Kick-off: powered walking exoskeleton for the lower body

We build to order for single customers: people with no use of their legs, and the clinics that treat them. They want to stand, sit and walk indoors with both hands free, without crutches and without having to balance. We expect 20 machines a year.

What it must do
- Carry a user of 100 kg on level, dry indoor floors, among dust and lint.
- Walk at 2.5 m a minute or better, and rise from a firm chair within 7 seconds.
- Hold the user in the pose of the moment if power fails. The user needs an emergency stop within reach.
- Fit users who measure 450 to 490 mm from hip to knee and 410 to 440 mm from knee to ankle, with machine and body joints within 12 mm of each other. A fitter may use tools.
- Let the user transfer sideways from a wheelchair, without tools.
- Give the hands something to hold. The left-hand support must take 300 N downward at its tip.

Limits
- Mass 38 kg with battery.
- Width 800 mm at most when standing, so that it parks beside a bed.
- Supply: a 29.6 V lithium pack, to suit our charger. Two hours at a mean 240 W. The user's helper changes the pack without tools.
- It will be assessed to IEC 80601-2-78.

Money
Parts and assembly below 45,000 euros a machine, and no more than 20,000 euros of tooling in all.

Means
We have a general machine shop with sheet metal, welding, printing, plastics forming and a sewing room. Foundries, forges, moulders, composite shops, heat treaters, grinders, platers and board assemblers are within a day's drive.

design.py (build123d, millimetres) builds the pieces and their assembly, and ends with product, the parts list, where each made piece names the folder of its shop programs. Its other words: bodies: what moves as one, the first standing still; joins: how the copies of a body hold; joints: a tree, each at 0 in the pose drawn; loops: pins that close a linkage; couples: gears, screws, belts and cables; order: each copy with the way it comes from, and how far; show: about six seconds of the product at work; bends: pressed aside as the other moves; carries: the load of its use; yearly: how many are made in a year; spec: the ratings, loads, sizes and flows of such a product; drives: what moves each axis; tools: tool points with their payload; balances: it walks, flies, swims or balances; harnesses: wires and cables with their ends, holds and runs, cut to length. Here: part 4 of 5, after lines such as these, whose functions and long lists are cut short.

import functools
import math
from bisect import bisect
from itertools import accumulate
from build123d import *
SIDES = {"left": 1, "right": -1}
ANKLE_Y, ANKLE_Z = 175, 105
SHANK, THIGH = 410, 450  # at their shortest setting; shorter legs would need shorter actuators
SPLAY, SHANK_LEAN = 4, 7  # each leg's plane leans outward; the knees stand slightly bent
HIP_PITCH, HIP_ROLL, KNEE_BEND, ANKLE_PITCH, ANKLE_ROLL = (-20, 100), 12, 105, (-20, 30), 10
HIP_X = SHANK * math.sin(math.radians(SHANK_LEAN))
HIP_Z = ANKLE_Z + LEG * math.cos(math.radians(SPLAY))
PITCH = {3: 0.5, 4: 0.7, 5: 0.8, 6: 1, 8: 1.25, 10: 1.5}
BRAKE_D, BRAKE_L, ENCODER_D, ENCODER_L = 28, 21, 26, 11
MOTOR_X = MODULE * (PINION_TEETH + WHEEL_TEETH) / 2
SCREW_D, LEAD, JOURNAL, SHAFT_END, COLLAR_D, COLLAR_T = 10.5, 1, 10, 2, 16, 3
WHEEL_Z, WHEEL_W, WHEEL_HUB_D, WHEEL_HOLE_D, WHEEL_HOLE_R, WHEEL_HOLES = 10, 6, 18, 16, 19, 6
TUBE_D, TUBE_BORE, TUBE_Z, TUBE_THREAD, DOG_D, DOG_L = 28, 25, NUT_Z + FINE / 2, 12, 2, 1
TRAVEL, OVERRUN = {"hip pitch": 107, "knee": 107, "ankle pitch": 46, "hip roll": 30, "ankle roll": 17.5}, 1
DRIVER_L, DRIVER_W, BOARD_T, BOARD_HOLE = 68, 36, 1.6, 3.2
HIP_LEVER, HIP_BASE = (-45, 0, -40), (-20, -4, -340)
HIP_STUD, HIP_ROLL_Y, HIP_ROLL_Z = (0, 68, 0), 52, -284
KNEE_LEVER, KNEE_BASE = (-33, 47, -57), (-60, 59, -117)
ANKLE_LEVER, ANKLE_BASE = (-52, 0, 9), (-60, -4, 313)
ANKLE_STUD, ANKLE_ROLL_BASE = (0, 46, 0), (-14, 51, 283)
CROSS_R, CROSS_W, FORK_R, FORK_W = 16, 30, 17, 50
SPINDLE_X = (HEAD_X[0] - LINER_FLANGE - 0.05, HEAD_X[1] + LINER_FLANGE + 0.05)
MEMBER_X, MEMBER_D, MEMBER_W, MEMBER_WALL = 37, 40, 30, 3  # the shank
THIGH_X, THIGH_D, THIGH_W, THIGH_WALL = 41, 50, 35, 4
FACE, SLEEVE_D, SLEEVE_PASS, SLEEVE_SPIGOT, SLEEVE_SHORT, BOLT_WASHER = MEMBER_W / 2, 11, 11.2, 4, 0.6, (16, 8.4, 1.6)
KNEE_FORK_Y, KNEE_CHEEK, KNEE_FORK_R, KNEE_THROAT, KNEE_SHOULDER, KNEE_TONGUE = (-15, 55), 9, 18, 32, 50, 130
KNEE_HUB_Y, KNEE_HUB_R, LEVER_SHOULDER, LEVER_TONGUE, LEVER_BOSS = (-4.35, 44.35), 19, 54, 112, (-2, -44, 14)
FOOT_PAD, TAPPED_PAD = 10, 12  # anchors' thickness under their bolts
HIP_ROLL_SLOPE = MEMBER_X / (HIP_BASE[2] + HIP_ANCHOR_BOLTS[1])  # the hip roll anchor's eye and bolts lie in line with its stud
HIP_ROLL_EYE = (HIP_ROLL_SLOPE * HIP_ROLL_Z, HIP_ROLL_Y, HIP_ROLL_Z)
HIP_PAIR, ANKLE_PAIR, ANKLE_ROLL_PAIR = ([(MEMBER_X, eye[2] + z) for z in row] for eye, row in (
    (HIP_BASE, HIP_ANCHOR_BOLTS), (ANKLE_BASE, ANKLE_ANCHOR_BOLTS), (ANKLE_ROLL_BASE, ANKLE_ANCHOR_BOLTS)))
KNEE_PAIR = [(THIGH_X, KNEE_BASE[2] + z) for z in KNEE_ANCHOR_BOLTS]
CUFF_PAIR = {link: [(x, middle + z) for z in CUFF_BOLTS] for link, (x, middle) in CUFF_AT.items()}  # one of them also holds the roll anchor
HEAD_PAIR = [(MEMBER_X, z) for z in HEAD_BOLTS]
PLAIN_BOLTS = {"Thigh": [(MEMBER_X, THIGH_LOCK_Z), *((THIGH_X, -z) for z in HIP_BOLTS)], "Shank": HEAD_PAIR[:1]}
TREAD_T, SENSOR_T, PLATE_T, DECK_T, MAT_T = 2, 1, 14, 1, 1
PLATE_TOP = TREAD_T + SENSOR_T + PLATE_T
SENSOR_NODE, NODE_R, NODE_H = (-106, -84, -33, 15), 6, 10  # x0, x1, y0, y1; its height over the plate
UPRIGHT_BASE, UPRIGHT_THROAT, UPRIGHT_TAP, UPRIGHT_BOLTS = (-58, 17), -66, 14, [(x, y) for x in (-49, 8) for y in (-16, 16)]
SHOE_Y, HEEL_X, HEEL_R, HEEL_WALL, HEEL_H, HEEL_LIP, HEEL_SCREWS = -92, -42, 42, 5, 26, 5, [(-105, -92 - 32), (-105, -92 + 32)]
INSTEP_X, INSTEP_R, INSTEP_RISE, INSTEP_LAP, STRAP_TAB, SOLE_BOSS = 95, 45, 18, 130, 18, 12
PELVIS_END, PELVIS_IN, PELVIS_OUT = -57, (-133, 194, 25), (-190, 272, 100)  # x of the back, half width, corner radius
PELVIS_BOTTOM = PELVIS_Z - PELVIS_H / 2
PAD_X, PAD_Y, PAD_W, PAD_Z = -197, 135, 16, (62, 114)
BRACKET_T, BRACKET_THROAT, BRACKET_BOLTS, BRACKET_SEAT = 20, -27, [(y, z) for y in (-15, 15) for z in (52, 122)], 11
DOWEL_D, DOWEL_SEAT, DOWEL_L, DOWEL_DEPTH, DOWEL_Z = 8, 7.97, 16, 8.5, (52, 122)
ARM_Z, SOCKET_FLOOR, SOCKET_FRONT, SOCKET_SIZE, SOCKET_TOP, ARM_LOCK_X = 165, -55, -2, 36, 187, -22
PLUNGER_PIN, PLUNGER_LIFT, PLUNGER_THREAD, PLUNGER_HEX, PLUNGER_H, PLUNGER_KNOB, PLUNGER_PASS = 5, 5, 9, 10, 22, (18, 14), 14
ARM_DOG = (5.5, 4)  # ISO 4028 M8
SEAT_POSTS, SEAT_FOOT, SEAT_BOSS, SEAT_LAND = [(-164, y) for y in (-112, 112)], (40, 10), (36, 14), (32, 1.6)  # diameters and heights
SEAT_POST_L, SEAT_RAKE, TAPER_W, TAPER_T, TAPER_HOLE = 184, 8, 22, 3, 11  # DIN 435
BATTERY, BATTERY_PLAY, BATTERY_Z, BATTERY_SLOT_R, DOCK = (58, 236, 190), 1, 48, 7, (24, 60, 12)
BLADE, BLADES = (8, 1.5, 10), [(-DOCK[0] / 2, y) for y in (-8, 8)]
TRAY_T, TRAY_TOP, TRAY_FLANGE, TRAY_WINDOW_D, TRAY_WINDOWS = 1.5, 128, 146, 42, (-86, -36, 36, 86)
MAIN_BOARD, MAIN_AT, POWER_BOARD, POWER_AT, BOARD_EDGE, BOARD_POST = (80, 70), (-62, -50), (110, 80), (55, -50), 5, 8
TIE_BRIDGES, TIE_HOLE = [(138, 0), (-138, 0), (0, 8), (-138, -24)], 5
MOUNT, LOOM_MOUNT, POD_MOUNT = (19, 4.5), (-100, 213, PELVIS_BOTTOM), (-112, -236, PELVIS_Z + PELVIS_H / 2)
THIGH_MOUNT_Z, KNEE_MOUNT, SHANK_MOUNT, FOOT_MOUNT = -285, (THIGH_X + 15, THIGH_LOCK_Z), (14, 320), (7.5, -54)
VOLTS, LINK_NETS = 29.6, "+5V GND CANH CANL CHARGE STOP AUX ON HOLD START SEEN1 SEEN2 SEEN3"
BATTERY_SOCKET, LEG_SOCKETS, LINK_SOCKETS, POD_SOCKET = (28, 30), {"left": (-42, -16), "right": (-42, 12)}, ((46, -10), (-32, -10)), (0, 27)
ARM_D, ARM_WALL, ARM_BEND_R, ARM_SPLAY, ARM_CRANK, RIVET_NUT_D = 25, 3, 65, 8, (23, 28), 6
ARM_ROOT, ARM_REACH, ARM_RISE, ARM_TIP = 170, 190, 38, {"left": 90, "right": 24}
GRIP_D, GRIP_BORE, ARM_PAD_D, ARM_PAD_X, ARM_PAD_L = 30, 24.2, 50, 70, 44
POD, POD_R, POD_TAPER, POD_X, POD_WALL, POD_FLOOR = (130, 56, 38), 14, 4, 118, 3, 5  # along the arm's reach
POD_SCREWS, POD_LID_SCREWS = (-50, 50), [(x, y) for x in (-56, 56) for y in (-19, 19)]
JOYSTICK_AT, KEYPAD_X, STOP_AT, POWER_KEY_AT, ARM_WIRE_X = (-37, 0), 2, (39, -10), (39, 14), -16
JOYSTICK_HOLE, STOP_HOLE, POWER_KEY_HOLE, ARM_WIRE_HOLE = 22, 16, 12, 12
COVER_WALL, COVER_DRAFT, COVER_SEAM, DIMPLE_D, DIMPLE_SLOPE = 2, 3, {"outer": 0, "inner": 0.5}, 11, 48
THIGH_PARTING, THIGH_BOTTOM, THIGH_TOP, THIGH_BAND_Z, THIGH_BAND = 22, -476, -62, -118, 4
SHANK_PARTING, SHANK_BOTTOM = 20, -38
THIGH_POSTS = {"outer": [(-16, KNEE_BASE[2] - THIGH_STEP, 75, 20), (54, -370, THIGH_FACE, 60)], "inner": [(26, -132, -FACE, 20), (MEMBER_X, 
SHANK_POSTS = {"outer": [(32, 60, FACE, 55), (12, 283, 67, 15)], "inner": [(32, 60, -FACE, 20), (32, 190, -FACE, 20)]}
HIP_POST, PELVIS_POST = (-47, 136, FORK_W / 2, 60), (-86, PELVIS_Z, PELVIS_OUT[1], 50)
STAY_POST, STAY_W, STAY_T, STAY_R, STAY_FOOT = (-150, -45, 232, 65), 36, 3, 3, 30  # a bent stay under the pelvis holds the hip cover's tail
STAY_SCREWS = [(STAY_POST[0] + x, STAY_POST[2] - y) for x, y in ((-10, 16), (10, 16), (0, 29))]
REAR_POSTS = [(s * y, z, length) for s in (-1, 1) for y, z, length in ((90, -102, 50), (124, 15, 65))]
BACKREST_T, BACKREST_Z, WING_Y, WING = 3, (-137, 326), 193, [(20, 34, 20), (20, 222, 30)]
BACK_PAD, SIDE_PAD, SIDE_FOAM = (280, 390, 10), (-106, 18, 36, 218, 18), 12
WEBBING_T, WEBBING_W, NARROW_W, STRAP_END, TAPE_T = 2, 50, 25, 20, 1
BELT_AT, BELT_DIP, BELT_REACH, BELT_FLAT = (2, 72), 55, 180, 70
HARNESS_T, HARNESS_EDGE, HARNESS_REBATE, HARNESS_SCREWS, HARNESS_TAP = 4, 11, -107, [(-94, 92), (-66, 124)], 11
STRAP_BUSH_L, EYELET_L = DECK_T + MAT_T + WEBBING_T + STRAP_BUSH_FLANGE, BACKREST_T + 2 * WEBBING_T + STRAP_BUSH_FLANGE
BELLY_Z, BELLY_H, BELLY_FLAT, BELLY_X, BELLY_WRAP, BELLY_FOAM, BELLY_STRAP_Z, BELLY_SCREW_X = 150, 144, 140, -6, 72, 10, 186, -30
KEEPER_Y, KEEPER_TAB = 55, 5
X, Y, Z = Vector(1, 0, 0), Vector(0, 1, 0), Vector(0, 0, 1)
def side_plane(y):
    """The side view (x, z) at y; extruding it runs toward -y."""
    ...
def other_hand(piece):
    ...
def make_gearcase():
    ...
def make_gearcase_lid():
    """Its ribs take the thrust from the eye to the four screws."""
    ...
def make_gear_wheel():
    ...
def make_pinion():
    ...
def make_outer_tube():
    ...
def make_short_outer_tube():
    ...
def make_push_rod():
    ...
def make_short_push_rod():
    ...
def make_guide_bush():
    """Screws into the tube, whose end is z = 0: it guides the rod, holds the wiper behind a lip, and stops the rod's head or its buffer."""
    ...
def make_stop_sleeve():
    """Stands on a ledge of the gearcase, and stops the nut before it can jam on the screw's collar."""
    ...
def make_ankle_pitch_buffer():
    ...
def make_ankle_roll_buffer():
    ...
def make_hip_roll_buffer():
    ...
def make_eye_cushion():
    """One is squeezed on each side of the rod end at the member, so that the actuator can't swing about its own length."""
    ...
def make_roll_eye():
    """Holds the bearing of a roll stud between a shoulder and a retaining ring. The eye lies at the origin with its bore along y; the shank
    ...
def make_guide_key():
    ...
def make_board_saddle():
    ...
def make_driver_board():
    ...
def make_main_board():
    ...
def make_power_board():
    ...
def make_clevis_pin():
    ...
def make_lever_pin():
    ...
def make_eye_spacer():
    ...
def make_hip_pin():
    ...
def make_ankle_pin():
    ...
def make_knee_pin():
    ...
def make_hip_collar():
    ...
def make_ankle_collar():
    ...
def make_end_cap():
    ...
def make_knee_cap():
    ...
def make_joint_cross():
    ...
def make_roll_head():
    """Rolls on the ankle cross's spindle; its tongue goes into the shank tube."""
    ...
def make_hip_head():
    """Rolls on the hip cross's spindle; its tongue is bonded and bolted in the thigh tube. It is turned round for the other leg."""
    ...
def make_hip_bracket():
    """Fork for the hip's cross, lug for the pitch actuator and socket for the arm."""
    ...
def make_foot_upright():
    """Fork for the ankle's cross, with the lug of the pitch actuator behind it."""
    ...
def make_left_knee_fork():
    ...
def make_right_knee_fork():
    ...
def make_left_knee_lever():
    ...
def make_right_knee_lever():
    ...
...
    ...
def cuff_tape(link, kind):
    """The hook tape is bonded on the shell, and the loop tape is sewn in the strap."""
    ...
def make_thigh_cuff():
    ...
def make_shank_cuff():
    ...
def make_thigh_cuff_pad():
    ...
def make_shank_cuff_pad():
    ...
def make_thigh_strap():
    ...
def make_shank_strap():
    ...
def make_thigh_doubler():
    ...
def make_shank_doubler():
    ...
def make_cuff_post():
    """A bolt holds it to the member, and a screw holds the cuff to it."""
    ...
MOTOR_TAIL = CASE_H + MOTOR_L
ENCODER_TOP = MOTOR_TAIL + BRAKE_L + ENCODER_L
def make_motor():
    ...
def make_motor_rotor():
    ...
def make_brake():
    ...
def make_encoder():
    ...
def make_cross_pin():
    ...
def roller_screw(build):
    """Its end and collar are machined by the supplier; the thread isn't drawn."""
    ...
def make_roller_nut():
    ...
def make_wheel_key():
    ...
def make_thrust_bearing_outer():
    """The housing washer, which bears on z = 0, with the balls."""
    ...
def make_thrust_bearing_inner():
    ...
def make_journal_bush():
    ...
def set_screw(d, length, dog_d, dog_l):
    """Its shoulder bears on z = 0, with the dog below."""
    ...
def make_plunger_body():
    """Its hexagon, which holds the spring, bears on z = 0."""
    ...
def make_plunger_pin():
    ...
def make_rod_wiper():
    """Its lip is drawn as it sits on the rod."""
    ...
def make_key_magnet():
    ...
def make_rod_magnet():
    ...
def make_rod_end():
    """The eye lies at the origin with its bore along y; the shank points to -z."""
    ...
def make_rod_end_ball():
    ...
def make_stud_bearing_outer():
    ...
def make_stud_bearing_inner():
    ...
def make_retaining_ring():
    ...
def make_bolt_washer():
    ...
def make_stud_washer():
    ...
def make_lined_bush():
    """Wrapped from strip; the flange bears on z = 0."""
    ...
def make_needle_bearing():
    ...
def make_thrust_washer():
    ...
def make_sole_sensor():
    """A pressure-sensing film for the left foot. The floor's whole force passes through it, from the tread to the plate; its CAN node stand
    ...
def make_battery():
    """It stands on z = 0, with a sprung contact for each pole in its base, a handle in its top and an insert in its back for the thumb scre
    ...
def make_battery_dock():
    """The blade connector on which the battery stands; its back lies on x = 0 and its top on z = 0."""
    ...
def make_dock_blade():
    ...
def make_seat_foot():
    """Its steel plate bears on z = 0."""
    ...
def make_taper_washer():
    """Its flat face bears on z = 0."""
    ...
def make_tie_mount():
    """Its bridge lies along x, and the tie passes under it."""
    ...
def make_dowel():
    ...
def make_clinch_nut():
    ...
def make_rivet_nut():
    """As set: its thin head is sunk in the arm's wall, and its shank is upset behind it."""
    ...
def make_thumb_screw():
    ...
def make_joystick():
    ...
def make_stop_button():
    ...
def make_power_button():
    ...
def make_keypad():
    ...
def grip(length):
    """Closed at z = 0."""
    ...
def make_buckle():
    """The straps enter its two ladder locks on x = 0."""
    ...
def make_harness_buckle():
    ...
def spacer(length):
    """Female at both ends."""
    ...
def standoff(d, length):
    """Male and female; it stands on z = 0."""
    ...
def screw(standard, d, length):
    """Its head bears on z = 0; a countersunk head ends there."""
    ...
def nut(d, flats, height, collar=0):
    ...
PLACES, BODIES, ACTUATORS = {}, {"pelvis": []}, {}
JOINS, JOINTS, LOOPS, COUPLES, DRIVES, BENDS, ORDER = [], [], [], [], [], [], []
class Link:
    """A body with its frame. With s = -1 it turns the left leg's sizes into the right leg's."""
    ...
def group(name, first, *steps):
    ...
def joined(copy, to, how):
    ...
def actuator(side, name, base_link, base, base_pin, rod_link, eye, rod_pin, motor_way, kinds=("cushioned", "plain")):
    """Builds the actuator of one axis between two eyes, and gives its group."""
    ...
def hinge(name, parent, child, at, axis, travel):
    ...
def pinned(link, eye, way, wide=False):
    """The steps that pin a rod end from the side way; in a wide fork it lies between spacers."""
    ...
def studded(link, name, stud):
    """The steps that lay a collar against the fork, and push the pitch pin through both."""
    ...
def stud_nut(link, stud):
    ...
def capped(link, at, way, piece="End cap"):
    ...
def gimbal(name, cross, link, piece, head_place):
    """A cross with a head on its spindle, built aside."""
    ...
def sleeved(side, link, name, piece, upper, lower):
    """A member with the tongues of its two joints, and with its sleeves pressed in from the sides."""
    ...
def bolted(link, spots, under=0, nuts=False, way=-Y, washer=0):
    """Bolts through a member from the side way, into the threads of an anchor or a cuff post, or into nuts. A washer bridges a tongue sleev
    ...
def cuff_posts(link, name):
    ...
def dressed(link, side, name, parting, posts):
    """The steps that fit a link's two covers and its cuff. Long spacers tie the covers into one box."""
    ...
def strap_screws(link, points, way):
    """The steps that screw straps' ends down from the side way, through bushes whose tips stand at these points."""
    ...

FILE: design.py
def foot_group(side, foot):
    s, top = foot.s, PLATE_TOP - ANKLE_Z
    flat = lambda piece, z, thickness: foot.turned_over(piece, z=z + thickness * (s < 0))
    plate = foot.has(f"{side.title()} foot plate", Pos(0, 0, top - PLATE_T))
    sensor = joined(foot.has(f"{side.title()} sole sensor", Pos(0, 0, TREAD_T - ANKLE_Z)), plate, "glue")
    deck, deck_top = joined(flat("Foot deck", top, DECK_T), plate, "glue"), top + DECK_T
    middle = s * (INSTEP_SCREWS[0][1] + INSTEP_SCREWS[1][1]) / 2

    def instep(kind, way, tape_side):
        place = Location(Plane(origin=(INSTEP_X, middle - way * INSTEP_HALF, deck_top + MAT_T), x_dir=Y * way, z_dir=X * way))
        strap = foot.has(f"Instep {kind} strap", place)
        return group(f"{side} instep {kind} strap", strap, foot.put(joined(foot.has(f"Instep {kind} tape", place), strap, "sew"), tape_side, 10))

    return group(
        f"{side} foot", plate,
        foot.put(deck, Z, 10),
        foot.put(foot.has("Foot upright"), Z, 20),
        foot.fit("Countersunk screw M6x25", [(x, y, top - PLATE_T) for x, y in UPRIGHT_BOLTS], -Z, 30),
        foot.put(sensor, -Z, 30),
        foot.put(joined(flat("Tread", -ANKLE_Z, TREAD_T), sensor, "glue"), -Z, 10),
        foot.put(joined(flat("Foot mat", deck_top, MAT_T), deck, "glue"), Z, 10),
        foot.put(foot.has("Heel cup", Pos(0, s * SHOE_Y, deck_top)), Z, 30),
        foot.fit("Button screw M5x16", [(x, y, deck_top + HEEL_LIP) for x, y in HEEL_SCREWS], Z, 30),
        foot.put(instep("hook", -s, Z), Z, 20), foot.put(instep("loop", s, -Z), Z, 20),
        *strap_screws(foot, [(x, y, top) for x, y in INSTEP_SCREWS], Z))

def leg(side, s):
    hip = PELVIS.place * hip_place(s)
    bracket, hip_cross, thigh = Link("pelvis", hip, s), Link(f"{side} hip cross", hip, s), Link(f"{side} thigh", hip, s)
    fork = Link(thigh.body, hip * Pos(0, 0, -THIGH), s)
    lever = Link(f"{side} shank", fork.place * Rot(0, SHANK_LEAN, 0), s)
    shank = Link(lever.body, lever.place * Pos(0, 0, -SHANK), s)
    ankle, ahead = shank.point(), shank.way(X)
    foot = Link(f"{side} foot", Location(Plane(origin=ankle, x_dir=(ahead.X, ahead.Y, 0), z_dir=Z)), s)
    ankle_cross = Link(f"{side} ankle cross", Location(Plane(origin=ankle, x_dir=ahead, z_dir=ahead.cross(Z.cross(ahead)))), s)
    hinge(f"{side} hip pitch", bracket, hip_cross, thigh.point(), thigh.way(Y) * -s, HIP_PITCH)
    hinge(f"{side} hip roll", hip_cross, thigh, thigh.point(), thigh.way(X) * s, (-HIP_ROLL, HIP_ROLL))
    hinge(f"{side} knee", thigh, shank, fork.point(), thigh.way(Y) * s, (-SHANK_LEAN, KNEE_BEND - SHANK_LEAN))
    hinge(f"{side} ankle roll", shank, ankle_cross, ankle, ahead * s, (-ANKLE_ROLL, ANKLE_ROLL))
    hinge(f"{side} ankle pitch", ankle_cross, foot, ankle, foot.way(Y) * -s, [end - SHANK_LEAN for end in ANKLE_PITCH])

    hip_pitch = actuator(side, "hip pitch", thigh, HIP_BASE, Y, bracket, HIP_LEVER, Y, -X)
    roll_anchor = Link(thigh.body, hip * Pos(HIP_ROLL_EYE[0], 0, HIP_ROLL_Z) * Rot(0, math.degrees(math.atan(HIP_ROLL_SLOPE)), 0), s)
    hip_roll = actuator(side, "hip roll", bracket, HIP_STUD, Y, roll_anchor, Y * HIP_ROLL_Y, X, X, ("stud", "cushioned"))
    knee = actuator(side, "knee", thigh, KNEE_BASE, Y, lever, KNEE_LEVER, Y, X)
    knee = group(f"{side} knee drive", thigh.turned_over("Knee anchor", z=KNEE_BASE[2]), thigh.put(knee, -X, 120), *pinned(thigh, KNEE_BASE, -Y))
    ankle_roll = actuator(side, "ankle roll", shank, ANKLE_ROLL_BASE, Y, foot, ANKLE_STUD, Y, (-1, 0.1, 0), ("cushioned", "stud"))
    ankle_roll = group(f"{side} ankle roll drive", shank.turned_over("Ankle roll anchor", z=ANKLE_ROLL_BASE[2]), shank.put(ankle_roll, -X, 60), *pinned(shank, ANKLE_ROLL_BASE, Y))
    ankle_pitch = actuator(side, "ankle pitch", shank, ANKLE_BASE, Y, foot, ANKLE_LEVER, Y, (1, -0.17, 0))
    hip_yoke, hip_head = gimbal(f"{side} hip", hip_cross, thigh, "Hip head", Pos(THIGH_X, 0, 0) * Rot(0, 0, 90 - 90 * s) * Pos(-THIGH_X, 0, 0))
    ankle_yoke, ankle_head = gimbal(f"{side} ankle", ankle_cross, shank, "Roll head", Rot(180, 0, 0))
    hub, faces = lever.has(f"{side.title()} knee lever"), list(zip(KNEE_HUB_Y, (-Y, Y)))
    knee_hub = group(f"{side} knee hub", hub, *(lever.put(joined(lever.at("Needle bearing", Y * y, way), hub, "press"), way, 20) for y, way in faces),
                     *(lever.fit("Thrust washer", [Y * y], way, 10) for y, way in faces))
    thigh_member = sleeved(side, thigh, "Thigh", f"{side.title()} thigh tube", hip_head, fork.has(f"{side.title()} knee fork"))
    joined(f"Hip head-{len(PLACES['Hip head'])}", f"{side.title()} thigh tube-1", "glue")
    shank_member, sole = sleeved(side, shank, "Shank", "Shank tube", knee_hub, ankle_head), foot_group(side, foot)
    ORDER.extend([
        bracket.put([joined(bracket.at("Dowel", (PELVIS_END - DOWEL_L / 2, 0, z), X), "Pelvis-1", "press") for z in DOWEL_Z], X, 15),
        bracket.put(bracket.has("Hip bracket"), X, 30),
        bracket.fit("Screw M8x25", [(PELVIS_END + BRACKET_SEAT, y, z) for y, z in BRACKET_BOLTS], X, 40),
        thigh.put(hip_yoke, X, 40), *studded(bracket, "Hip", HIP_STUD),
        thigh.put(thigh_member, X, 50), *capped(hip_cross, X * SPINDLE_X[1], X), *bolted(thigh, PLAIN_BOLTS["Thigh"], nuts=True),
        thigh.put(thigh.turned_over("Hip pitch anchor", z=HIP_BASE[2]), -Y, 40), *bolted(thigh, HIP_PAIR[:1], FOOT_PAD, nuts=True, washer=BOLT_WASHER[2]),
        thigh.put(roll_anchor.has("Hip roll anchor", Rot(0, 0, 90 - 90 * s)), Y, 20), *bolted(thigh, HIP_PAIR[1:], FOOT_PAD),
        *bolted(thigh, CUFF_PAIR["Thigh"][:1], FOOT_PAD, way=Y), *bolted(thigh, CUFF_PAIR["Thigh"][1:], way=Y), cuff_posts(thigh, "Thigh"),
        thigh.put(hip_pitch, -X, 80), *pinned(thigh, HIP_BASE, -Y), *pinned(bracket, HIP_LEVER, Y),
        thigh.put(knee, Y, 80), *bolted(thigh, KNEE_PAIR),
        thigh.put(hip_roll, Y, 60), *stud_nut(bracket, HIP_STUD), *pinned(roll_anchor, Y * HIP_ROLL_Y, X),
        lever.put(shank_member, -Z, 45), fork.fit("Knee pin", [Y * KNEE_FORK_Y[0]], -Y, 75), *capped(fork, Y * KNEE_FORK_Y[1], Y, "Knee cap"), *pinned(lever, KNEE_LEVER, Y),
        shank.put(shank.turned_over("Ankle pitch anchor", z=ANKLE_BASE[2]), -Y, 40), *bolted(shank, ANKLE_PAIR[1:], FOOT_PAD, nuts=True, washer=BOLT_WASHER[2]),
        *bolted(shank, HEAD_PAIR, nuts=True), shank.put(ankle_yoke, -X, 50), *capped(ankle_cross, X * SPINDLE_X[1], X),
        shank.put(ankle_pitch, -X, 120), *pinned(shank, ANKLE_BASE, -Y), *bolted(shank, CUFF_PAIR["Shank"][:1], way=Y),
        shank.put(ankle_roll, Y, 60), *bolted(shank, ANKLE_ROLL_PAIR, FOOT_PAD, way=Y), *bolted(shank, ANKLE_PAIR[:1], FOOT_PAD), cuff_posts(shank, "Shank"),
        foot.put(sole, -Z, 45), *studded(foot, "Ankle", ANKLE_STUD), *stud_nut(foot, ANKLE_STUD), *pinned(foot, ANKLE_LEVER, -Y, wide=True)])
    return dict(bracket=bracket, thigh=thigh, shank=shank, foot=foot)


def tie_mount(link, copy, at, way, along):
    """Sticks a tie mount on a copy, and gives the hold that it makes for a cable."""
    place = Location(Plane(origin=link.point(*at), x_dir=link.way(along), z_dir=link.way(way)))
    mount = joined(link.has("Tie mount", link.place.inverse() * place), copy, "glue")
    ORDER.append(link.put(mount, way, 8))
    return {"tie": mount, "at": (place * Pos(0, 0, MOUNT[1] + 3.2)).position, "along": link.way(along)}


def loom_mounts(side, number, thigh, shank, foot, **_):
    return {"pelvis": tie_mount(Link("pelvis", PELVIS.place, thigh.s), "Pelvis-1", LOOM_MOUNT, -Z, X),
            "knee branch": tie_mount(thigh, f"{side.title()} thigh tube-1", (THIGH_X + THIGH_D / 2, 0, THIGH_MOUNT_Z), X, -Z),
            "above knee": tie_mount(thigh, f"{side.title()} thigh tube-1", (KNEE_MOUNT[0], -FACE, KNEE_MOUNT[1]), -Y, -Z),
            "below knee": tie_mount(shank, f"Ankle pitch anchor-{number}", (SHANK_MOUNT[0], -FACE - FOOT_PAD, SHANK_MOUNT[1]), -Y, -Z),
            "foot": tie_mount(foot, f"Foot upright-{number}", (FOOT_MOUNT[0], -FORK_W / 2, FOOT_MOUNT[1]), -Y, -Z)}


def cover_stay(side, half):
    x, z, y, _ = STAY_POST
    stay = half.has("Cover stay", Location(Plane(origin=(x, half.s * y, PELVIS_BOTTOM), x_dir=Y * half.s, z_dir=X * -half.s)))
    fitted = group(f"{side} cover stay", stay, half.put(joined(half.at("Clinch nut", (x, y - STAY_T, z), -Y), stay, "press"), -Y, 5))
    ORDER.extend([half.put(fitted, -Z, 10), half.fit("Button screw M4x8", [(*at, PELVIS_BOTTOM - STAY_T) for at in STAY_SCREWS], -Z, 15)])


def seat_rests():
    for at, place in zip(SEAT_POSTS, SEAT_PLACES):
        post = Link("pelvis", PELVIS.place * place)
        ORDER.extend([PELVIS.put(PELVIS.has("Taper washer", Pos(*at, PELVIS_BOTTOM + SEAT_LAND[1])), -Z, 10),
                      post.put(post.has("Seat post"), -Z, 25), post.put(post.has("Seat foot", Pos(0, 0, -SEAT_POST_L)), -Z, 20)])


def electrics():
    """Chassis, boards and battery tray behind the pelvis."""
    behind = lambda x, y=0, z=0: Location(Plane(origin=(x, y, z), x_dir=-Y, z_dir=-X))
    chassis = PELVIS.has("Chassis plate", Location(Plane.YZ.offset(CHASSIS_BACK)))
    nuts = [joined(PELVIS.at("Clinch nut", (PAD_X, y, z), X), chassis, "press") for y, z in CLINCH_NUTS]
    chassis = group("chassis", chassis, PELVIS.put(nuts, X, 5))
    spots = board_spots(MAIN_BOARD, MAIN_AT) + board_spots(POWER_BOARD, POWER_AT)
    ORDER.extend([
        PELVIS.put(chassis, -X, 20), PELVIS.put(PELVIS.has("Battery tray", Pos(CHASSIS_BACK, -TRAY_FLANGE, TRAY_Z) * Rot(0, 0, 90)), -X, 20),
        PELVIS.fit("Button screw M5x12", [(CHASSIS_BACK - TRAY_T, y, z) for y in (-PAD_Y, PAD_Y) for z in PAD_Z], -X, 20),
        PELVIS.put([PELVIS.has("Battery dock", Pos(CHASSIS_BACK, 0, BATTERY_Z)), *(PELVIS.has("Dock blade", Pos(CHASSIS_BACK + x, y, BATTERY_Z)) for x, y in BLADES)], -X, 20),
        PELVIS.fit("Screw M4x30", [(CHASSIS_BACK - DOCK[0], y, z) for y, z in DOCK_SCREWS], -X, 35),
        PELVIS.fit("Standoff M3x8", [(CHASSIS_BACK, y, z) for y, z in spots], -X, 10),
        PELVIS.put([PELVIS.has(piece, behind(CHASSIS_BACK - BOARD_POST, *at)) for piece, at in (("Main board", MAIN_AT), ("Power board", POWER_AT))], -X, 20),
        PELVIS.fit("Screw M3x6", [(CHASSIS_BACK - BOARD_POST - BOARD_T, y, z) for y, z in spots], -X, 20)])


def arm_release(bracket):
    """The left arm's plunger, and the two moves that take the arm off."""
    at, pin = (ARM_LOCK_X, 0, SOCKET_TOP), Link("arm lock", bracket.place)
    plunger = [bracket.has("Plunger body", Pos(at)), pin.has("Plunger pin", Pos(at))]
    JOINTS.extend([
        {"name": "arm lock", "type": "slide", "on": "pelvis", "moves": pin.body, "at": pin.point(*at), "axis": pin.way(Z), "range": [0, PLUNGER_LIFT], "holds_by": plunger},
        {"name": "arm release", "type": "slide", "on": "pelvis", "moves": "left arm", "at": bracket.point(ARM_LOCK_X, 0, ARM_Z), "axis": X,
         "range": [0, SOCKET_FRONT - SOCKET_FLOOR], "after": {"arm lock": PLUNGER_LIFT}, "comes_out": True}])
    return bracket.put(plunger, Z, 30)


def arms():
    """Both arms in their sockets, and the controls on the right one."""
    for side, s in SIDES.items():
        bracket = LEGS[side]["bracket"]
        root = Link("left arm" if s > 0 else "pelvis", bracket.place * Pos(SOCKET_FLOOR, 0, ARM_Z), s)
        along = lambda frame: Link(root.body, Location(Plane(origin=root.point(*frame.position), x_dir=root.way(frame.x_axis.direction), z_dir=root.way(frame.z_axis.direction))))
        tube, tip = root.has(f"{side.title()} arm"), along(arm_frames()[-1] * Pos(ARM_TIP[side], 0, 0))
        padded = group(f"{side} arm", tube, bracket.put(joined(root.at("Arm pad", (ARM_PAD_X - SOCKET_FLOOR, 0, 0), X), tube, "glue"), -X, 160),
                       tip.put(joined(tip.at("Grip" if s > 0 else "Arm cap", (0, 0, 0), X), tube, "press"), X, 110))
        if s > 0:
            LAST.extend([bracket.put(padded, X, 130), arm_release(bracket)])
        else:
            ORDER.extend([bracket.put(padded, X, 60), bracket.fit("Arm screw", [(ARM_LOCK_X, 0, ARM_Z + ARM_D / 2)], Z, 20)])
    pod = along(POD_PLACE)
    panel, face = pod.has("Control panel", Pos(0, 0, POD_TOP)), POD_TOP + PANEL_T
    bushes = (("Joystick", JOYSTICK_AT), ("Power button", POWER_KEY_AT), ("Stop button", STOP_AT))
    console = group("console", panel, pod.put(joined(pod.has("Keypad", Pos(KEYPAD_X, 0, face)), panel, "glue"), Z, 10),
                    *(step for piece, at in bushes for step in (pod.fit(piece, [(*at, face)], Z, 20), pod.fit(f"{piece} nut", [(*at, POD_TOP)], -Z, 15))))
    ORDER.extend([pod.put([joined(pod.at("Rivet nut", (x, 0, ARM_D / 2), Z), tube, "stake") for x in POD_SCREWS], Z, 15),
                  pod.put(pod.has("Control pod"), Z, 40), pod.fit("Screw M4x12", [(x, 0, ARM_D / 2 + POD_WALL) for x in POD_SCREWS], Z, 40),
                  pod.put(console, Z, 30), pod.fit("Tapping screw", [(x, y, face) for x, y in POD_LID_SCREWS], Z, 15)])
    return pod


def pelvis_covers():
    rear = PELVIS.has("Rear cover", REAR_COVER_PLANE.location)
    ORDER.extend([*(PELVIS.fit(f"Standoff M4x{length}", [(CHASSIS_BACK, y, z)], -X, 10) for y, z, length in REAR_POSTS), PELVIS.put(rear, -X, 150),
                  PELVIS.fit("Button screw M4x8", [(CHASSIS_BACK - length - COVER_WALL, y, z) for y, z, length in REAR_POSTS], -X, 20)])
    for side, s in SIDES.items():
        bracket = LEGS[side]["bracket"]
        shell = PELVIS.has(f"{side.title()} hip cover", Location(Plane(origin=HIP_COVER_PLANE.origin * s, x_dir=Z, z_dir=Y * s)))
        posts = [(bracket, *HIP_POST), *((Link("pelvis", PELVIS.place, s), *post) for post in (PELVIS_POST, STAY_POST))]
        ORDER.extend([*(on.fit(f"Standoff M4x{length}", [(x, y, z)], Y, 10) for on, x, z, y, length in posts), PELVIS.put(shell, Y * s, 150),
                      *(on.fit("Button screw M4x8", [(x, y + length + COVER_WALL, z)], Y, 20) for on, x, z, y, length in posts)])
    ORDER.extend([PELVIS.put(PELVIS.has("Battery", Pos(CHASSIS_BACK - BATTERY_PLAY - BATTERY[0] / 2, 0, BATTERY_Z)), Z, 170),
                  PELVIS.fit("Thumb screw", [(CHASSIS_BACK - TRAY_DEPTH - TRAY_T, 0, TRAY_Z)], -X, 40)])


def threaded(copy):
    return {"put": [copy], "in_place": "threaded"}


def doubled(piece, frame, straps):
    """The steps that sew a doubler inside the left and the right end of a loop."""
    return [PELVIS.put(joined(Link("pelvis", frame).has(piece, Pos(0, s * LOOP_R) * Rot(90 * s, 0, 0)), strap, "sew"), Y * -s, 10) for strap, s in zip(straps, SIDES.values())]


def belt(name, piece, clasp, at, dip, reach):
    """Two straps from their eyelets at (x, z) on the wings to a buckle, whose ladder locks grip them."""
    frame = PELVIS.place * Pos(at[0], 0, at[1]) * Rot(0, dip, 0)
    straps = [Link("pelvis", frame, -s).turned_over(piece, 0, -INSIDE_Y) for s in SIDES.values()]
    buckle = Link("pelvis", frame).has(clasp, Pos(reach, 0, 0))
    JOINS.extend([buckle, strap, "clamp"] for strap in straps)
    return group(name, buckle, *map(threaded, straps), *doubled("Belt doubler", frame, straps)), buckle


def supports():
    """Backrest, pelvic harness and belly pad are bolted to the two harness plates aside, and go into the pelvis as one."""
    halves = {side: Link("pelvis", PELVIS.place, s) for side, s in SIDES.items()}
    backrest, back = PELVIS.has("Backrest"), PELVIS_IN[0] + BACKREST_T
    pad = joined(PELVIS.has("Back pad", Location(Plane.YZ.offset(back))), backrest, "glue")
    facing = joined(PELVIS.has("Back pad cover", Location(Plane.YZ.offset(back + BACK_PAD[2]))), pad, "glue")
    sling, cushion = (PELVIS.has(piece, SLING_PLACE * Pos(0, -INSIDE_Y)) for piece in ("Seat sling", "Sling pad"))
    crotch = joined(PELVIS.has("Crotch strap", CROTCH_PLACE), sling, "sew")
    crotch_pad = joined(PELVIS.has("Crotch pad", Pos(CROTCH_LEVEL + (CROTCH_PATH[2], 0, WEBBING_T))), crotch, "glue")
    saddle = group("seat", sling, *doubled("Sling doubler", PELVIS.place * SLING_PLACE, [sling] * 2),
                   PELVIS.put(joined(cushion, sling, "glue"), Z, 20))
    belly = PELVIS.has("Belly pad cover", Pos(BELLY_X, 0, BELLY_Z))
    hip_belt, buckle = belt("hip belt", "Hip belt", "Harness buckle", BELT_AT, BELT_DIP, BELT_REACH)
    belly_belt, _ = belt("belly belt", "Belly strap", "Buckle", EYELETS[-1], 0, BELLY_X + BELLY_R - BELLY_SCREW_X)
    joined(buckle, crotch, "clamp")
    keeper = joined(PELVIS.has("Belt keeper", Location(Plane(origin=(BELLY_X + BELLY_R, -KEEPER_Y, BELLY_STRAP_Z), x_dir=Z, z_dir=Y))), belly, "sew")
    front = group("belly band", belly, PELVIS.put(joined(PELVIS.has("Belly pad", Pos(BELLY_X, 0, BELLY_Z)), belly, "glue"), -X, 30),
                  PELVIS.put(belly_belt, X, 30), threaded(keeper))
    steps = [PELVIS.put(group("back cushion", pad, PELVIS.put(facing, X, 10)), X, 30), PELVIS.put(saddle, -Z, 60),
             PELVIS.put(hip_belt, Z.rotate(Axis.Y, BELT_DIP), 80), threaded(crotch), PELVIS.put(crotch_pad, Z, 20), PELVIS.put(front, Z, 170)]

    def eyelets(half, spots):
        heads = [(x, WING_Y - EYELET_L, z) for x, z in spots]
        return [half.put([half.at("Harness eyelet", at, Y) for at in heads], -Y, 15), half.fit("Countersunk screw M5x20", heads, -Y, 25)]

    for side, half in halves.items():
        plate = half.has(f"{side.title()} harness plate", Location(Plane(origin=Y * half.s * HARNESS_Y, x_dir=X, z_dir=Y * -half.s)))
        steps += [half.put(plate, Y, 10), *eyelets(half, EYELETS[1:]), half.fit("Locknut M5", [(x, HARNESS_Y, z) for x, z in EYELETS[1:]], Y, 10)]
    ORDER.append(PELVIS.put(group("body support", backrest, *steps), Z, 400))
    for half in halves.values():
        ORDER.extend([half.fit("Countersunk screw M6x12", [(x, WING_Y, z) for x, z in HARNESS_SCREWS], -Y, 20), *eyelets(half, EYELETS[:1])])
    for half in halves.values():
        lining = PELVIS.has("Side pad", Location(side_plane(half.s * (INSIDE_Y - SIDE_FOAM / 2) + SIDE_FOAM / 2)))
        ORDER.append(half.put(joined(lining, backrest, "glue"), -Y, 15))


PELVIS, CUFFS, LAST = Link("pelvis", Pos(HIP_X, 0, HIP_Z)), [], []
ORDER.append({"put": [PELVIS.has("Pelvis")]})
LEGS = {side: leg(side, s) for side, s in SIDES.items()}
MOUNTS = {side: loom_mounts(side, number, **LEGS[side]) for number, side in enumerate(SIDES, 1)}
MOUNTS["pod"] = tie_mount(PELVIS, "Pelvis-1", POD_MOUNT, Z, X)
for side, s in SIDES.items():
    cover_stay(side, Link("pelvis", PELVIS.place, s))
seat_rests()
electrics()
CONSOLE = arms()
for side, links in LEGS.items():
    ORDER.extend(dressed(links["thigh"], side, "Thigh", THIGH_PARTING, THIGH_POSTS))
    ORDER.extend(dressed(links["shank"], side, "Shank", SHANK_PARTING, SHANK_POSTS))
supports()
pelvis_covers()
ORDER.extend(CUFFS + LAST)


# ================================================================ Wiring
# Rails:  +BAT    battery, 29.6 V, 8 A in walking and 35 A for the five seconds of rising, through the dock to the power board
#         +VM     one for each leg's motors, behind a 15 A fuse and a switch that the stop button's first contact or the watchdog opens
#         +BRAKE  3 A behind a 4 A fuse, a like switch, and a self-holding relay on the button's second contact. No motor can feed it:
#                 when it falls, all ten brakes close and the bridges are disabled, until the user starts again at the keypad
#         +5V     power board, 1 A, behind a 1 A fuse and the power button: main board, relay, joystick and keypad.  +3V3 is made on each driver and on the main board
# Each motor (6 A, 9 A peak), brake (0.26 A) and encoder plugs into the driver on its own actuator, which has an 8 A fuse and the end sensor.
# The five drivers and the sole sensor of a leg hang on that leg's loom. The CAN bus, 500 kbit/s, is a twisted pair from sole to sole, and is terminated there.
# The pod's cable runs inside the right arm.
LOOM_NETS = ("+VM", "GND", "+BRAKE", "CANH", "CANL")
THIGH_LOOM, SHANK_LOOM = (THIGH_X + 15, -FACE - 5.5), (MEMBER_X - 15, -FACE - 5)
# Free lengths, by the end or hold that each run leads to
FREE = {"motor": 65, "brake": 50, "encoder": 25, "left supply": 115, "left bus": 135, "right supply": 145, "right bus": 140, "chassis": 143, "pelvis": 150, "below hip": 200,
        "thigh splice": 52, "hip branch": 56, "knee branch": 125, "above knee": 106, "calf": 125, "shank splice": 28, "ankle branch": 29, "above ankle": 105, "foot": 160, "sole": 112,
        "hip pitch": 215, "hip roll": 145, "knee": 170, "below knee": 198, "ankle pitch": 61, "ankle roll": 180,
        "dock": 105, "controller": 55, "edge": 95, "top": 290, "pod": 370, "joystick": 75, "keypad": 95, "stop": 88, "switch": 85}


def socket(board, reference):
    return {"board": board, "ref": reference}


def end_on(copy, by, link, at, out, row=Y):
    return {"on": copy, "by": by, "at": link.point(*at), "out": link.way(out), "row": link.way(row)}


def tie(copy, link, at, along):
    return {"tie": copy, "at": link.point(*at), "along": link.way(along)}


def run(link, start, end, *points, key=None):
    """A run between two ends or holds, led along points of the link."""
    return [start, FREE[key or end], *(link.point(*p) for p in points), end]


def wires(start, end, nets, size, amps, first=1):
    """Pin to pin, beginning at the pin first of the start."""
    colour = lambda net: "red" if net[0] == "+" else {"GND": "black", "CANH": "yellow", "CANL": "green"}.get(net, "blue" if net[-1] in "AX" else "white")
    return [[net, f"{start}.{first + k}", f"{end}.{k + 1}", f"{size} silicone {colour(net)}", amps] for k, net in enumerate(nets.split())]


def actuator_leads(axis, case, motor, brake, encoder, board, **_):
    return {"name": f"{axis} leads", "after": board,
            "ends": {"motor": end_on(motor, "lead", case, (MOTOR_X + 9, -14.5, MOTOR_TAIL), Z, X), "brake": end_on(brake, "lead", case, (MOTOR_X, BRAKE_D / 2, MOTOR_TAIL + 10), Y + Z, X),
                     "encoder": end_on(encoder, "lead", case, (MOTOR_X + 6, -4, ENCODER_TOP), Z), **{reference: socket(board, reference) for reference in ("J2", "J3", "J4")}},
            "runs": [run(case, "J2", "motor", (MOTOR_X + 13, -13, 132)), run(case, "J3", "encoder"), run(case, "J4", "brake", (MOTOR_X, 17, 130))],
            "wires": [*wires("J2", "motor", "MOT_B MOT_A", "AWG18", 6), *wires("J3", "encoder", "+3V3 GND ENC_CLOCK ENC_DATA", "AWG28", 0.02), *wires("J4", "brake", "+COIL COIL", "AWG26", 0.26)]}


def leg_loom(side, number, thigh, shank, foot, **_):
    pelvis, flush = Link("pelvis", PELVIS.place, SIDES[side]), CHASSIS_BACK - 4.5
    drivers = {axis: socket(ACTUATORS[f"{side} {axis}"]["board"], "J1") for axis in TRAVEL}
    tubes = {"thigh": f"{side.title()} thigh tube-1", "shank": f"Shank tube-{number}"}
    splices = {f"{name} splice": {"on": tubes[name], "by": "splice", "body": link.body, "at": link.point(*at), "along": link.way(-Z), "row": link.way(X), "pitch": 2}
               for name, link, at in (("thigh", thigh, (*THIGH_LOOM, -118)), ("shank", shank, (*SHANK_LOOM, 178)))}
    holds = {"chassis": tie("Chassis plate-1", pelvis, (flush, *TIE_BRIDGES[0]), Y), **MOUNTS[side],
             **{name: tie(tubes["thigh"], thigh, (*THIGH_LOOM, z), -Z) for name, z in (("below hip", -68), ("hip branch", -172))},
             **{name: tie(tubes["shank"], shank, (*SHANK_LOOM, z), -Z) for name, z in (("calf", 205), ("ankle branch", 150), ("above ankle", 52))}}
    height = POWER_AT[1] + LEG_SOCKETS[side][1]
    if side == "left":
        lead_in = [run(PELVIS, "supply", "chassis", (-248, 112, height + 8), (-225, 116, -20), key="left supply"),
                   run(PELVIS, "bus", "chassis", (-240, 112, height - 8), (-226, 120, -45), (-213, 115, -12), key="left bus")]
    else:
        holds["middle"] = tie("Chassis plate-1", PELVIS, (flush, *TIE_BRIDGES[2]), -Y)
        lead_in = [run(PELVIS, "supply", "middle", (-250, 85, height + 12), (-214, 50, 4), key="right supply"),
                   run(PELVIS, "bus", "middle", (-241, 76, height - 6), (-228, 55, -12), (-210, 30, 5), key="right bus"), run(PELVIS, "middle", "chassis")]
    taps = [(f"{'shank' if 'ankle' in axis else 'thigh'} splice", axis) for axis in drivers]
    pins = {"supply": ("GND", "+VM"), "bus": ("+BRAKE", "", "CANH", "CANL"), "sole": ("+BRAKE", "GND", "CANH", "CANL")}
    pin = lambda end, net: pins.get(end, LOOM_NETS).index(net) + 1

    def wire(net, start, end, size, amps):
        name = f"+VM{number}>+VM" if (start, net) == ("supply", "+VM") else net
        return [name, f"{start}.{pin(start, net)}", f"{end}.{pin(end, net)}", f"{size} silicone " + {"+VM": "red", "GND": "black", "+BRAKE": "orange"}[net], amps]

    power = [("supply", "thigh splice", "AWG14", 15), ("thigh splice", "shank splice", "AWG16", 10), *((*tap, "AWG18", 5) for tap in taps)]
    control = [("bus", "thigh splice", 1.4), ("thigh splice", "shank splice", 0.6), ("shank splice", "sole", 0.1), *((*tap, 0.26) for tap in taps)]
    return {"name": f"{side} leg loom", "after": "Power board-1", "holds": holds,
            "ends": {**{end: {**socket("Power board-1", f"J{number + k}"), "keyed": f"label, {side}"} for end, k in (("supply", 1), ("bus", 4))}, **drivers, **splices,
                     "sole": end_on(f"{side.title()} sole sensor-1", "Micro-Fit 2x2", foot, (SENSOR_NODE[1], SENSOR_NODE[2] + 9, PLATE_TOP + NODE_H / 2 - ANKLE_Z), X)},
            "runs": [*lead_in, run(pelvis, "chassis", "pelvis", (-192, 166, 12), (-150, 200, 20)),
                     {"via": run(thigh, "pelvis", "below hip", (-55, -33, 16), (-5, -38, -12), (42, -31, -34)), "cover": "braid"},
                     run(thigh, "below hip", "thigh splice"), run(thigh, "thigh splice", "hip branch"),
                     run(thigh, "hip branch", "hip pitch", (32, -22, -200), (-15, -27, -192), (-66, -28, -168), (-91, -18, -162)),
                     run(thigh, "hip branch", "hip roll", (71, -15, -204), (77, 18, -208), (78, 42, -188)),
                     run(thigh, "hip branch", "knee branch", (57, -21, -244), (70, -16, -266)), run(thigh, "knee branch", "above knee", (70, -17, -340)),
                     run(thigh, "knee branch", "knee", (70, 24, -332), (35, 37, -341), (8, 42, -320)),
                     {"via": run(thigh, "above knee", "below knee", (34, -22, -434), (16, -25, -458), (8, -30, -495)), "cover": "braid"},
                     run(shank, "below knee", "calf"), run(shank, "calf", "shank splice"), run(shank, "shank splice", "ankle branch"),
                     run(shank, "ankle branch", "ankle pitch", (8, -18, 129)),
                     run(shank, "ankle branch", "ankle roll", (11, -8, 116), (-8, 21, 106), (-48, 24, 101), (-64, 42, 98)),
                     run(shank, "ankle branch", "above ankle"),
                     {"via": run(foot, "above ankle", "foot", (24, -31, 8), (15, -34, -20)), "cover": "braid"}, run(foot, "foot", "sole", (-14, -30, -80), (-56, -30, -83))],
            "wires": [*(wire(net, *link) for link in power for net in LOOM_NETS[:2]), *(wire("+BRAKE", start, end, "AWG22", amps) for start, end, amps in control),
                      wire("GND", "shank splice", "sole", "AWG22", 0.1)],
            "cables": [{"kind": "2x0.14 twisted pair robot cable", "d": 3, "from": start, "to": end,
                        "cores": [[net, str(pin(start, net)), str(pin(end, net)), colour, 0.05] for net, colour in (("CANH", "yellow"), ("CANL", "green"))]} for start, end, _ in control]}


def pod_cable():
    bracket, under = LEGS["right"]["bracket"], POD_TOP + PANEL_T - 12
    through_arm = [*(bracket.point(x, 0, ARM_Z) for x in (PELVIS_END - 8, 0, SOCKET_FLOOR + ARM_ROOT)), CONSOLE.point(ARM_WIRE_X - 20, 0, -5)]
    return {"name": "pod cable", "after": "Control pod-1",
            "ends": {"main": socket("Main board-1", "J2"), "joystick": end_on("Joystick-1", "JST GH 4", CONSOLE, (*JOYSTICK_AT, under), -Z, X),
                     "keypad": end_on("Keypad-1", "PicoBlade 4", CONSOLE, (KEYPAD_X, 0, POD_TOP + PANEL_T), -Z, X), "stop": end_on("Stop button-1", "JST SH 4", CONSOLE, (*STOP_AT, under), -Z, X),
                     "switch": end_on("Power button-1", "JST SH 2", CONSOLE, (*POWER_KEY_AT, under), -Z, X)},
            "holds": {"edge": tie("Chassis plate-1", PELVIS, (CHASSIS_BACK - 3, *TIE_BRIDGES[3]), -Y), "top": MOUNTS["pod"],
                      "pod": {"by": "glue", "on": "Control pod-1", "at": CONSOLE.point(ARM_WIRE_X + 3, 0, ARM_D / 2 + 1), "along": CONSOLE.way(Z)}},
            "runs": [run(PELVIS, "main", "edge", (-228, -80, -22), (-212, -115, -18)),
                     {"via": run(PELVIS, "edge", "top", (-200, -168, 30), (-190, -175, 135), (-155, -208, 152)), "cover": "braid"},
                     {"via": ["top", FREE["pod"], *through_arm, "pod"], "cover": "braid"}, run(CONSOLE, "pod", "joystick", (-10, 13, 27), (-24, 19, 17), (-37, 10, 19)),
                     run(CONSOLE, "pod", "keypad", (-14, -13, 28), (4, -19, 20), (16, -10, 22), (6, 0, 30)), run(CONSOLE, "pod", "stop", (2, 10, 27), (24, 10, 19), (39, 0, 19)),
                     run(CONSOLE, "pod", "switch", (-2, 17, 24), (20, 19, 14), (35, 17, 17))],
            "wires": [*wires("main", "joystick", "+5V GND JOY_X JOY_Y", "AWG28", 0.02), *wires("main", "keypad", "+5V GND KEY_TX KEY_RX", "AWG28", 0.1, 5),
                      *wires("main", "stop", "STOP ALLOW +5V HOLD", "AWG28", 0.04, 9), *wires("main", "switch", "AUX ON", "AWG28", 0.1, 13)]}


HARNESSES = [
    *(actuator_leads(axis, **parts) for axis, parts in ACTUATORS.items()),
    *(leg_loom(side, number, **LEGS[side]) for number, side in enumerate(SIDES, 1)),
    {"name": "battery lead", "after": "Power board-1", "runs": [run(PELVIS, "board", "dock", (-257, 20, 4), (-246, 6, 36))], "wires": wires("board", "dock", "GND +BAT", "AWG12", 20),
     "ends": {"board": socket("Power board-1", "J1"), "dock": end_on("Battery dock-1", "lead", PELVIS, (CHASSIS_BACK - DOCK[0], 0, BATTERY_Z - DOCK[2] / 2), -X)}},
    {"name": "board link", "after": "Power board-1", "ends": {"power": socket("Power board-1", "J4"), "controller": socket("Main board-1", "J1")},
     "runs": [run(PELVIS, "power", "controller")], "wires": wires("power", "controller", LINK_NETS, "AWG26", 0.4)},
    pod_cable(),
]


# ================================================================ Assembly
def copies(name, piece):
    return [place * piece for place in PLACES[name]]


if __name__ == "__main__":
    assembly = Compound(children=[
        *copies("Pelvis", make_pelvis()),  # Pelvis
        *copies("Motor", make_motor()),  # Motor
        *copies("Brake", make_brake()),  # Brake
        *copies("Encoder", make_encoder()),  # Encoder
        *copies("Motor rotor", make_motor_rotor()),  # Motor rotor
        *copies("Pinion", make_pinion()),  # Pinion
        *copies("Gear wheel", make_gear_wheel()),  # Gear wheel
        *copies("Roller screw", roller_screw("long")),  # Roller screw
        *copies("Short roller screw", roller_screw("short")),  # Short roller screw
        *copies("Roller nut", make_roller_nut()),  # Roller nut
        *copies("Push rod", make_push_rod()),  # Push rod
        *copies("Outer tube", make_outer_tube()),  # Outer tube
        *copies("Guide key", make_guide_key()),  # Guide key
        *copies("Guide bush", make_guide_bush()),  # Guide bush
        *copies("Driver board", make_driver_board()),  # Driver board
        *copies("Short push rod", make_short_push_rod()),  # Short push rod
        *copies("Short outer tube", make_short_outer_tube()),  # Short outer tube
        *copies("Cross pin", make_cross_pin()),  # Cross pin
        *copies("Journal bush", make_journal_bush()),  # Journal bush
        *copies("Set screw", set_screw(3, 4, DOG_D, DOG_L)),  # Set screw
        *copies("Eye cushion", make_eye_cushion()),  # Eye cushion
        *copies("Roll eye", make_roll_eye()),  # Roll eye
        *copies("Stud bearing outer", make_stud_bearing_outer()),  # Stud bearing outer
        *copies("Stud bearing inner", make_stud_bearing_inner()),  # Stud bearing inner
        *copies("Retaining ring", make_retaining_ring()),  # Retaining ring
        *copies("Hip roll buffer", make_hip_roll_buffer()),  # Hip roll buffer
        *copies("Ankle roll buffer", make_ankle_roll_buffer()),  # Ankle roll buffer
        *copies("Ankle pitch buffer", make_ankle_pitch_buffer()),  # Ankle pitch buffer
        *copies("Rod end ball", make_rod_end_ball()),  # Rod end ball
        *copies("Rod end", make_rod_end()),  # Rod end
        *copies("Jam nut", nut(10, 16, 5)),  # Jam nut
        *copies("Rod wiper", make_rod_wiper()),  # Rod wiper
        *copies("Gearcase", make_gearcase()),  # Gearcase

        *copies("Thrust bearing outer", make_thrust_bearing_outer()),  # Thrust bearing outer
        *copies("Thrust bearing inner", make_thrust_bearing_inner()),  # Thrust bearing inner
        *copies("Wheel key", make_wheel_key()),  # Wheel key
        *copies("Bearing nut", nut(JOURNAL, 16, WHEEL_Z - SHAFT_END)),  # Bearing nut
        *copies("Stop sleeve", make_stop_sleeve()),  # Stop sleeve
        *copies("Rod magnet", make_rod_magnet()),  # Rod magnet
        *copies("Key magnet", make_key_magnet()),  # Key magnet
        *copies("Screw M3x8", screw("ISO4762", 3, 8)),  # Screw M3x8
        *copies("Gearcase lid", make_gearcase_lid()),  # Gearcase lid
        *copies("Screw M4x12", screw("ISO4762", 4, 12)),  # Screw M4x12
        *copies("Board saddle", make_board_saddle()),  # Board saddle
        *copies("Screw M3x6", screw("ISO4762", 3, 6)),  # Screw M3x6
        *copies("Joint cross", make_joint_cross()),  # Joint cross
        *copies("Lined bush", make_lined_bush()),  # Lined bush
        *copies("Roll head", make_roll_head()),  # Roll head
        *copies("Hip head", make_hip_head()),  # Hip head
        *copies("Left knee lever", make_left_knee_lever()),  # Left knee lever
        *copies("Needle bearing", make_needle_bearing()),  # Needle bearing
        *copies("Thrust washer", make_thrust_washer()),  # Thrust washer
        *copies("Left thigh tube", make_left_thigh_tube()),  # Left thigh tube
        *copies("Right thigh tube", make_right_thigh_tube()),  # Right thigh tube
        *copies("Crush sleeve", make_crush_sleeve()),  # Crush sleeve
        *copies("Dowel sleeve", make_dowel_sleeve()),  # Dowel sleeve
        *copies("Tongue sleeve", make_tongue_sleeve()),  # Tongue sleeve
        *copies("Thigh crush sleeve", make_thigh_crush_sleeve()),  # Thigh crush sleeve
        *copies("Thigh dowel sleeve", make_thigh_dowel_sleeve()),  # Thigh dowel sleeve
        *copies("Thigh tongue sleeve", make_thigh_tongue_sleeve()),  # Thigh tongue sleeve
        *copies("Shank tube", make_shank_tube()),  # Shank tube
        *copies("Left foot plate", make_left_foot_plate()),  # Left foot plate
        *copies("Left sole sensor", make_sole_sensor()),  # Left sole sensor
        *copies("Foot upright", make_foot_upright()),  # Foot upright
        *copies("Countersunk screw M6x25", screw("ISO10642", 6, 25)),  # Countersunk screw M6x25
        *copies("Tread", make_tread()),  # Tread
        *copies("Foot deck", make_foot_deck()),  # Foot deck
        *copies("Foot mat", make_foot_mat()),  # Foot mat
        *copies("Heel cup", make_heel_cup()),  # Heel cup
        *copies("Button screw M5x12", screw("ISO7380", 5, 12)),  # Button screw M5x12
        *copies("Instep hook strap", make_instep_hook_strap()),  # Instep hook strap
        *copies("Instep loop strap", make_instep_loop_strap()),  # Instep loop strap
        *copies("Instep hook tape", instep_tape(INSTEP_R)),  # Instep hook tape
        *copies("Instep loop tape", instep_tape(INSTEP_R + TAPE_T)),  # Instep loop tape
        *copies("Strap bush", make_strap_bush()),  # Strap bush
        *copies("Button screw M5x16", screw("ISO7380", 5, 16)),  # Button screw M5x16
        *copies("Dowel", make_dowel()),  # Dowel
        *copies("Hip bracket", make_hip_bracket()),  # Hip bracket
        *copies("Screw M8x25", screw("ISO4762", 8, 25)),  # Screw M8x25
        *copies("Hip pin", make_hip_pin()),  # Hip pin
        *copies("End cap", make_end_cap()),  # End cap
        *copies("Countersunk screw M8x16", screw("ISO10642", 8, 16)),  # Countersunk screw M8x16
        *copies("Screw M8x40", screw("ISO4762", 8, 40)),  # Screw M8x40
        *copies("Locknut M8", nut(8, 13, 6.8, 2.4)),  # Locknut M8
        *copies("Knee anchor", make_knee_anchor()),  # Knee anchor
        *copies("Left knee fork", make_left_knee_fork()),  # Left knee fork
        *copies("Hip pitch anchor", make_hip_pitch_anchor()),  # Hip pitch anchor
        *copies("Screw M8x50", screw("ISO4762", 8, 50)),  # Screw M8x50
        *copies("Screw M8x45", screw("ISO4762", 8, 45)),  # Screw M8x45
        *copies("Screw M8x55", screw("ISO4762", 8, 55)),  # Screw M8x55
        *copies("Screw M8x60", screw("ISO4762", 8, 60)),  # Screw M8x60
        *copies("Washer M8", make_bolt_washer()),  # Washer M8
        *copies("Hip roll anchor", make_hip_roll_anchor()),  # Hip roll anchor
        *copies("Knee pin", make_knee_pin()),  # Knee pin
        *copies("Knee cap", make_knee_cap()),  # Knee cap
        *copies("Ankle pitch anchor", make_ankle_pitch_anchor()),  # Ankle pitch anchor
        *copies("Ankle pin", make_ankle_pin()),  # Ankle pin
        *copies("Hip collar", make_hip_collar()),  # Hip collar
        *copies("Ankle collar", make_ankle_collar()),  # Ankle collar
        *copies("Stud washer", make_stud_washer()),  # Stud washer
        *copies("Locknut M10", nut(10, 16, 8.4, 3)),  # Locknut M10
        *copies("Clevis pin", make_clevis_pin()),  # Clevis pin
        *copies("Eye spacer", make_eye_spacer()),  # Eye spacer
        *copies("Lever pin", make_lever_pin()),  # Lever pin
        *copies("Ankle roll anchor", make_ankle_roll_anchor()),  # Ankle roll anchor
        *copies("Right knee lever", make_right_knee_lever()),  # Right knee lever
        *copies("Right foot plate", make_right_foot_plate()),  # Right foot plate
        *copies("Right sole sensor", other_hand(make_sole_sensor())),  # Right sole sensor
        *copies("Right knee fork", make_right_knee_fork()),  # Right knee fork
        *copies("Tie mount", make_tie_mount()),  # Tie mount
        *copies("Chassis plate", make_chassis_plate()),  # Chassis plate
        *copies("Clinch nut", make_clinch_nut()),  # Clinch nut
        *copies("Battery tray", make_battery_tray()),  # Battery tray
        *copies("Battery dock", make_battery_dock()),  # Battery dock
        *copies("Dock blade", make_dock_blade()),  # Dock blade
        *copies("Screw M4x30", screw("ISO4762", 4, 30)),  # Screw M4x30
        *copies("Standoff M3x8", standoff(3, 8)),  # Standoff M3x8
        *copies("Main board", make_main_board()),  # Main board
        *copies("Power board", make_power_board()),  # Power board
        *copies("Left arm", make_left_arm()),  # Left arm
        *copies("Arm pad", make_arm_pad()),  # Arm pad
        *copies("Grip", grip(ARM_TIP["left"] - 4)),  # Grip
        *copies("Arm screw", set_screw(8, 12, *ARM_DOG)),  # Arm screw
        *copies("Plunger body", make_plunger_body()),  # Plunger body
        *copies("Plunger pin", make_plunger_pin()),  # Plunger pin
        *copies("Right arm", make_right_arm()),  # Right arm
        *copies("Arm cap", grip(ARM_TIP["right"] - 4)),  # Arm cap
        *copies("Control panel", make_control_panel()),  # Control panel
        *copies("Keypad", make_keypad()),  # Keypad
        *copies("Joystick", make_joystick()),  # Joystick
        *copies("Joystick nut", nut(JOYSTICK_HOLE, 26, 3)),  # Joystick nut
        *copies("Power button", make_power_button()),  # Power button
        *copies("Power button nut", nut(POWER_KEY_HOLE, 14, 3)),  # Power button nut
        *copies("Stop button", make_stop_button()),  # Stop button
        *copies("Stop button nut", nut(STOP_HOLE, 19, 3)),  # Stop button nut
        *copies("Rivet nut", make_rivet_nut()),  # Rivet nut
        *copies("Control pod", make_control_pod()),  # Control pod
        *copies("Tapping screw", screw("TAPPING", 2.9, 9.5)),  # Tapping screw
        *copies("Thigh cuff", make_thigh_cuff()),  # Thigh cuff
        *copies("Thigh cuff pad", make_thigh_cuff_pad()),  # Thigh cuff pad
        *copies("Thigh strap", make_thigh_strap()),  # Thigh strap
        *copies("Thigh doubler", make_thigh_doubler()),  # Thigh doubler
        *copies("Thigh hook tape", cuff_tape("Thigh", "hook")),  # Thigh hook tape
        *copies("Thigh loop tape", cuff_tape("Thigh", "loop")),  # Thigh loop tape
        *copies("Left inner thigh cover", make_left_inner_thigh_cover()),  # Left inner thigh cover
        *copies("Standoff M4x20", standoff(4, 20)),  # Standoff M4x20
        *copies("Button screw M4x8", screw("ISO7380", 4, 8)),  # Button screw M4x8
        *copies("Cuff post", make_cuff_post()),  # Cuff post
        *copies("Left outer thigh cover", make_left_outer_thigh_cover()),  # Left outer thigh cover
        *copies("Spacer M4x100", spacer(100)),  # Spacer M4x100
        *copies("Spacer M4x115", spacer(115)),  # Spacer M4x115
        *copies("Spacer M4x110", spacer(110)),  # Spacer M4x110
        *copies("Spacer M4x130", spacer(130)),  # Spacer M4x130
        *copies("Standoff M4x10", standoff(4, 10)),  # Standoff M4x10
        *copies("Standoff M4x15", standoff(4, 15)),  # Standoff M4x15
        *copies("Standoff M4x65", standoff(4, 65)),  # Standoff M4x65
        *copies("Shank cuff", make_shank_cuff()),  # Shank cuff
        *copies("Shank cuff pad", make_shank_cuff_pad()),  # Shank cuff pad
        *copies("Shank strap", make_shank_strap()),  # Shank strap
        *copies("Shank doubler", make_shank_doubler()),  # Shank doubler
        *copies("Shank hook tape", cuff_tape("Shank", "hook")),  # Shank hook tape
        *copies("Shank loop tape", cuff_tape("Shank", "loop")),  # Shank loop tape
        *copies("Left inner shank cover", make_left_inner_shank_cover()),  # Left inner shank cover
        *copies("Left outer shank cover", make_left_outer_shank_cover()),  # Left outer shank cover
        *copies("Standoff M4x55", standoff(4, 55)),  # Standoff M4x55
        *copies("Right inner thigh cover", make_right_inner_thigh_cover()),  # Right inner thigh cover
        *copies("Right outer thigh cover", make_right_outer_thigh_cover()),  # Right outer thigh cover
        *copies("Right inner shank cover", make_right_inner_shank_cover()),  # Right inner shank cover
        *copies("Right outer shank cover", make_right_outer_shank_cover()),  # Right outer shank cover
        *copies("Backrest", make_backrest()),  # Backrest
        *copies("Back pad", make_back_pad()),  # Back pad
        *copies("Back pad cover", make_back_pad_cover()),  # Back pad cover
        *copies("Seat sling", make_seat_sling()),  # Seat sling
        *copies("Belly pad cover", make_belly_pad_cover()),  # Belly pad cover
        *copies("Hip belt", make_hip_belt()),  # Hip belt
        *copies("Buckle", make_buckle()),  # Buckle
        *copies("Belly strap", make_belly_strap()),  # Belly strap
        *copies("Belt keeper", make_belt_keeper()),  # Belt keeper
        *copies("Belly pad", make_belly_pad()),  # Belly pad
        *copies("Side pad", make_side_pad()),  # Side pad
        *copies("Left harness plate", make_left_harness_plate()),  # Left harness plate
        *copies("Right harness plate", make_right_harness_plate()),  # Right harness plate
        *copies("Harness eyelet", make_harness_eyelet()),  # Harness eyelet
        *copies("Sling doubler", make_sling_doubler()),  # Sling doubler
        *copies("Belt doubler", make_belt_doubler()),  # Belt doubler
        *copies("Sling pad", make_sling_pad()),  # Sling pad
        *copies("Crotch strap", make_crotch_strap()),  # Crotch strap
        *copies("Crotch pad", make_crotch_pad()),  # Crotch pad
        *copies("Harness buckle", make_harness_buckle()),  # Harness buckle
        *copies("Cover stay", make_cover_stay()),  # Cover stay
        *copies("Seat post", make_seat_post()),  # Seat post
        *copies("Taper washer", make_taper_washer()),  # Taper washer
        *copies("Seat foot", make_seat_foot()),  # Seat foot
        *copies("Countersunk screw M4x16", screw("ISO10642", 4, 16)),  # Countersunk screw M4x16
        *copies("Locknut M4", nut(4, 7, 3.2, 1.8)),  # Locknut M4
        *copies("Countersunk screw M5x12", screw("ISO10642", 5, 12)),  # Countersunk screw M5x12
        *copies("Countersunk screw M5x20", screw("ISO10642", 5, 20)),  # Countersunk screw M5x20
        *copies("Countersunk screw M6x12", screw("ISO10642", 6, 12)),  # Countersunk screw M6x12
        *copies("Locknut M5", nut(5, 8, 4.7, 1.5)),  # Locknut M5
        *copies("Rear cover", make_rear_cover()),  # Rear cover
        *copies("Standoff M4x50", standoff(4, 50)),  # Standoff M4x50
        *copies("Left hip cover", make_left_hip_cover()),  # Left hip cover
        *copies("Standoff M4x60", standoff(4, 60)),  # Standoff M4x60
        *copies("Right hip cover", make_right_hip_cover()),  # Right hip cover
        *copies("Battery", make_battery()),  # Battery
        *copies("Thumb screw", make_thumb_screw()),  # Thumb screw
    ])


# ================================================================ Product
def made(material, finish, *names, **more):
    return {name: {"folder": name.lower().replace(" ", "_"), "material": material, "finish": finish, **more} for name in names}


def thread(male, d, start, end, pitch=None):
    return {"male": male, "d": d, "pitch": pitch or PITCH[d], "from": start, "to": end}


def axial(male, d, z0, z1, pitch=None):
    return thread(male, d, (0, 0, z0), (0, 0, z1), pitch)


def bought(name, finish, grams, *threads, material="steel"):
    return {"bought": name, "finish": finish, "material": material, "grams": grams, "threads": list(threads)}


MOTOR_UNIT = "brushed DC motor RE 40, 24 V 150 W, shaft cross-drilled, with spring-applied brake 24 V 0.4 N m and multi-turn absolute encoder 3.3 V"
SCREW_UNIT = "planetary roller screw 10 x 1 with M18 x 1 nut, 18 kN dynamic and 17 kN static, cut to length, end and collar machined"
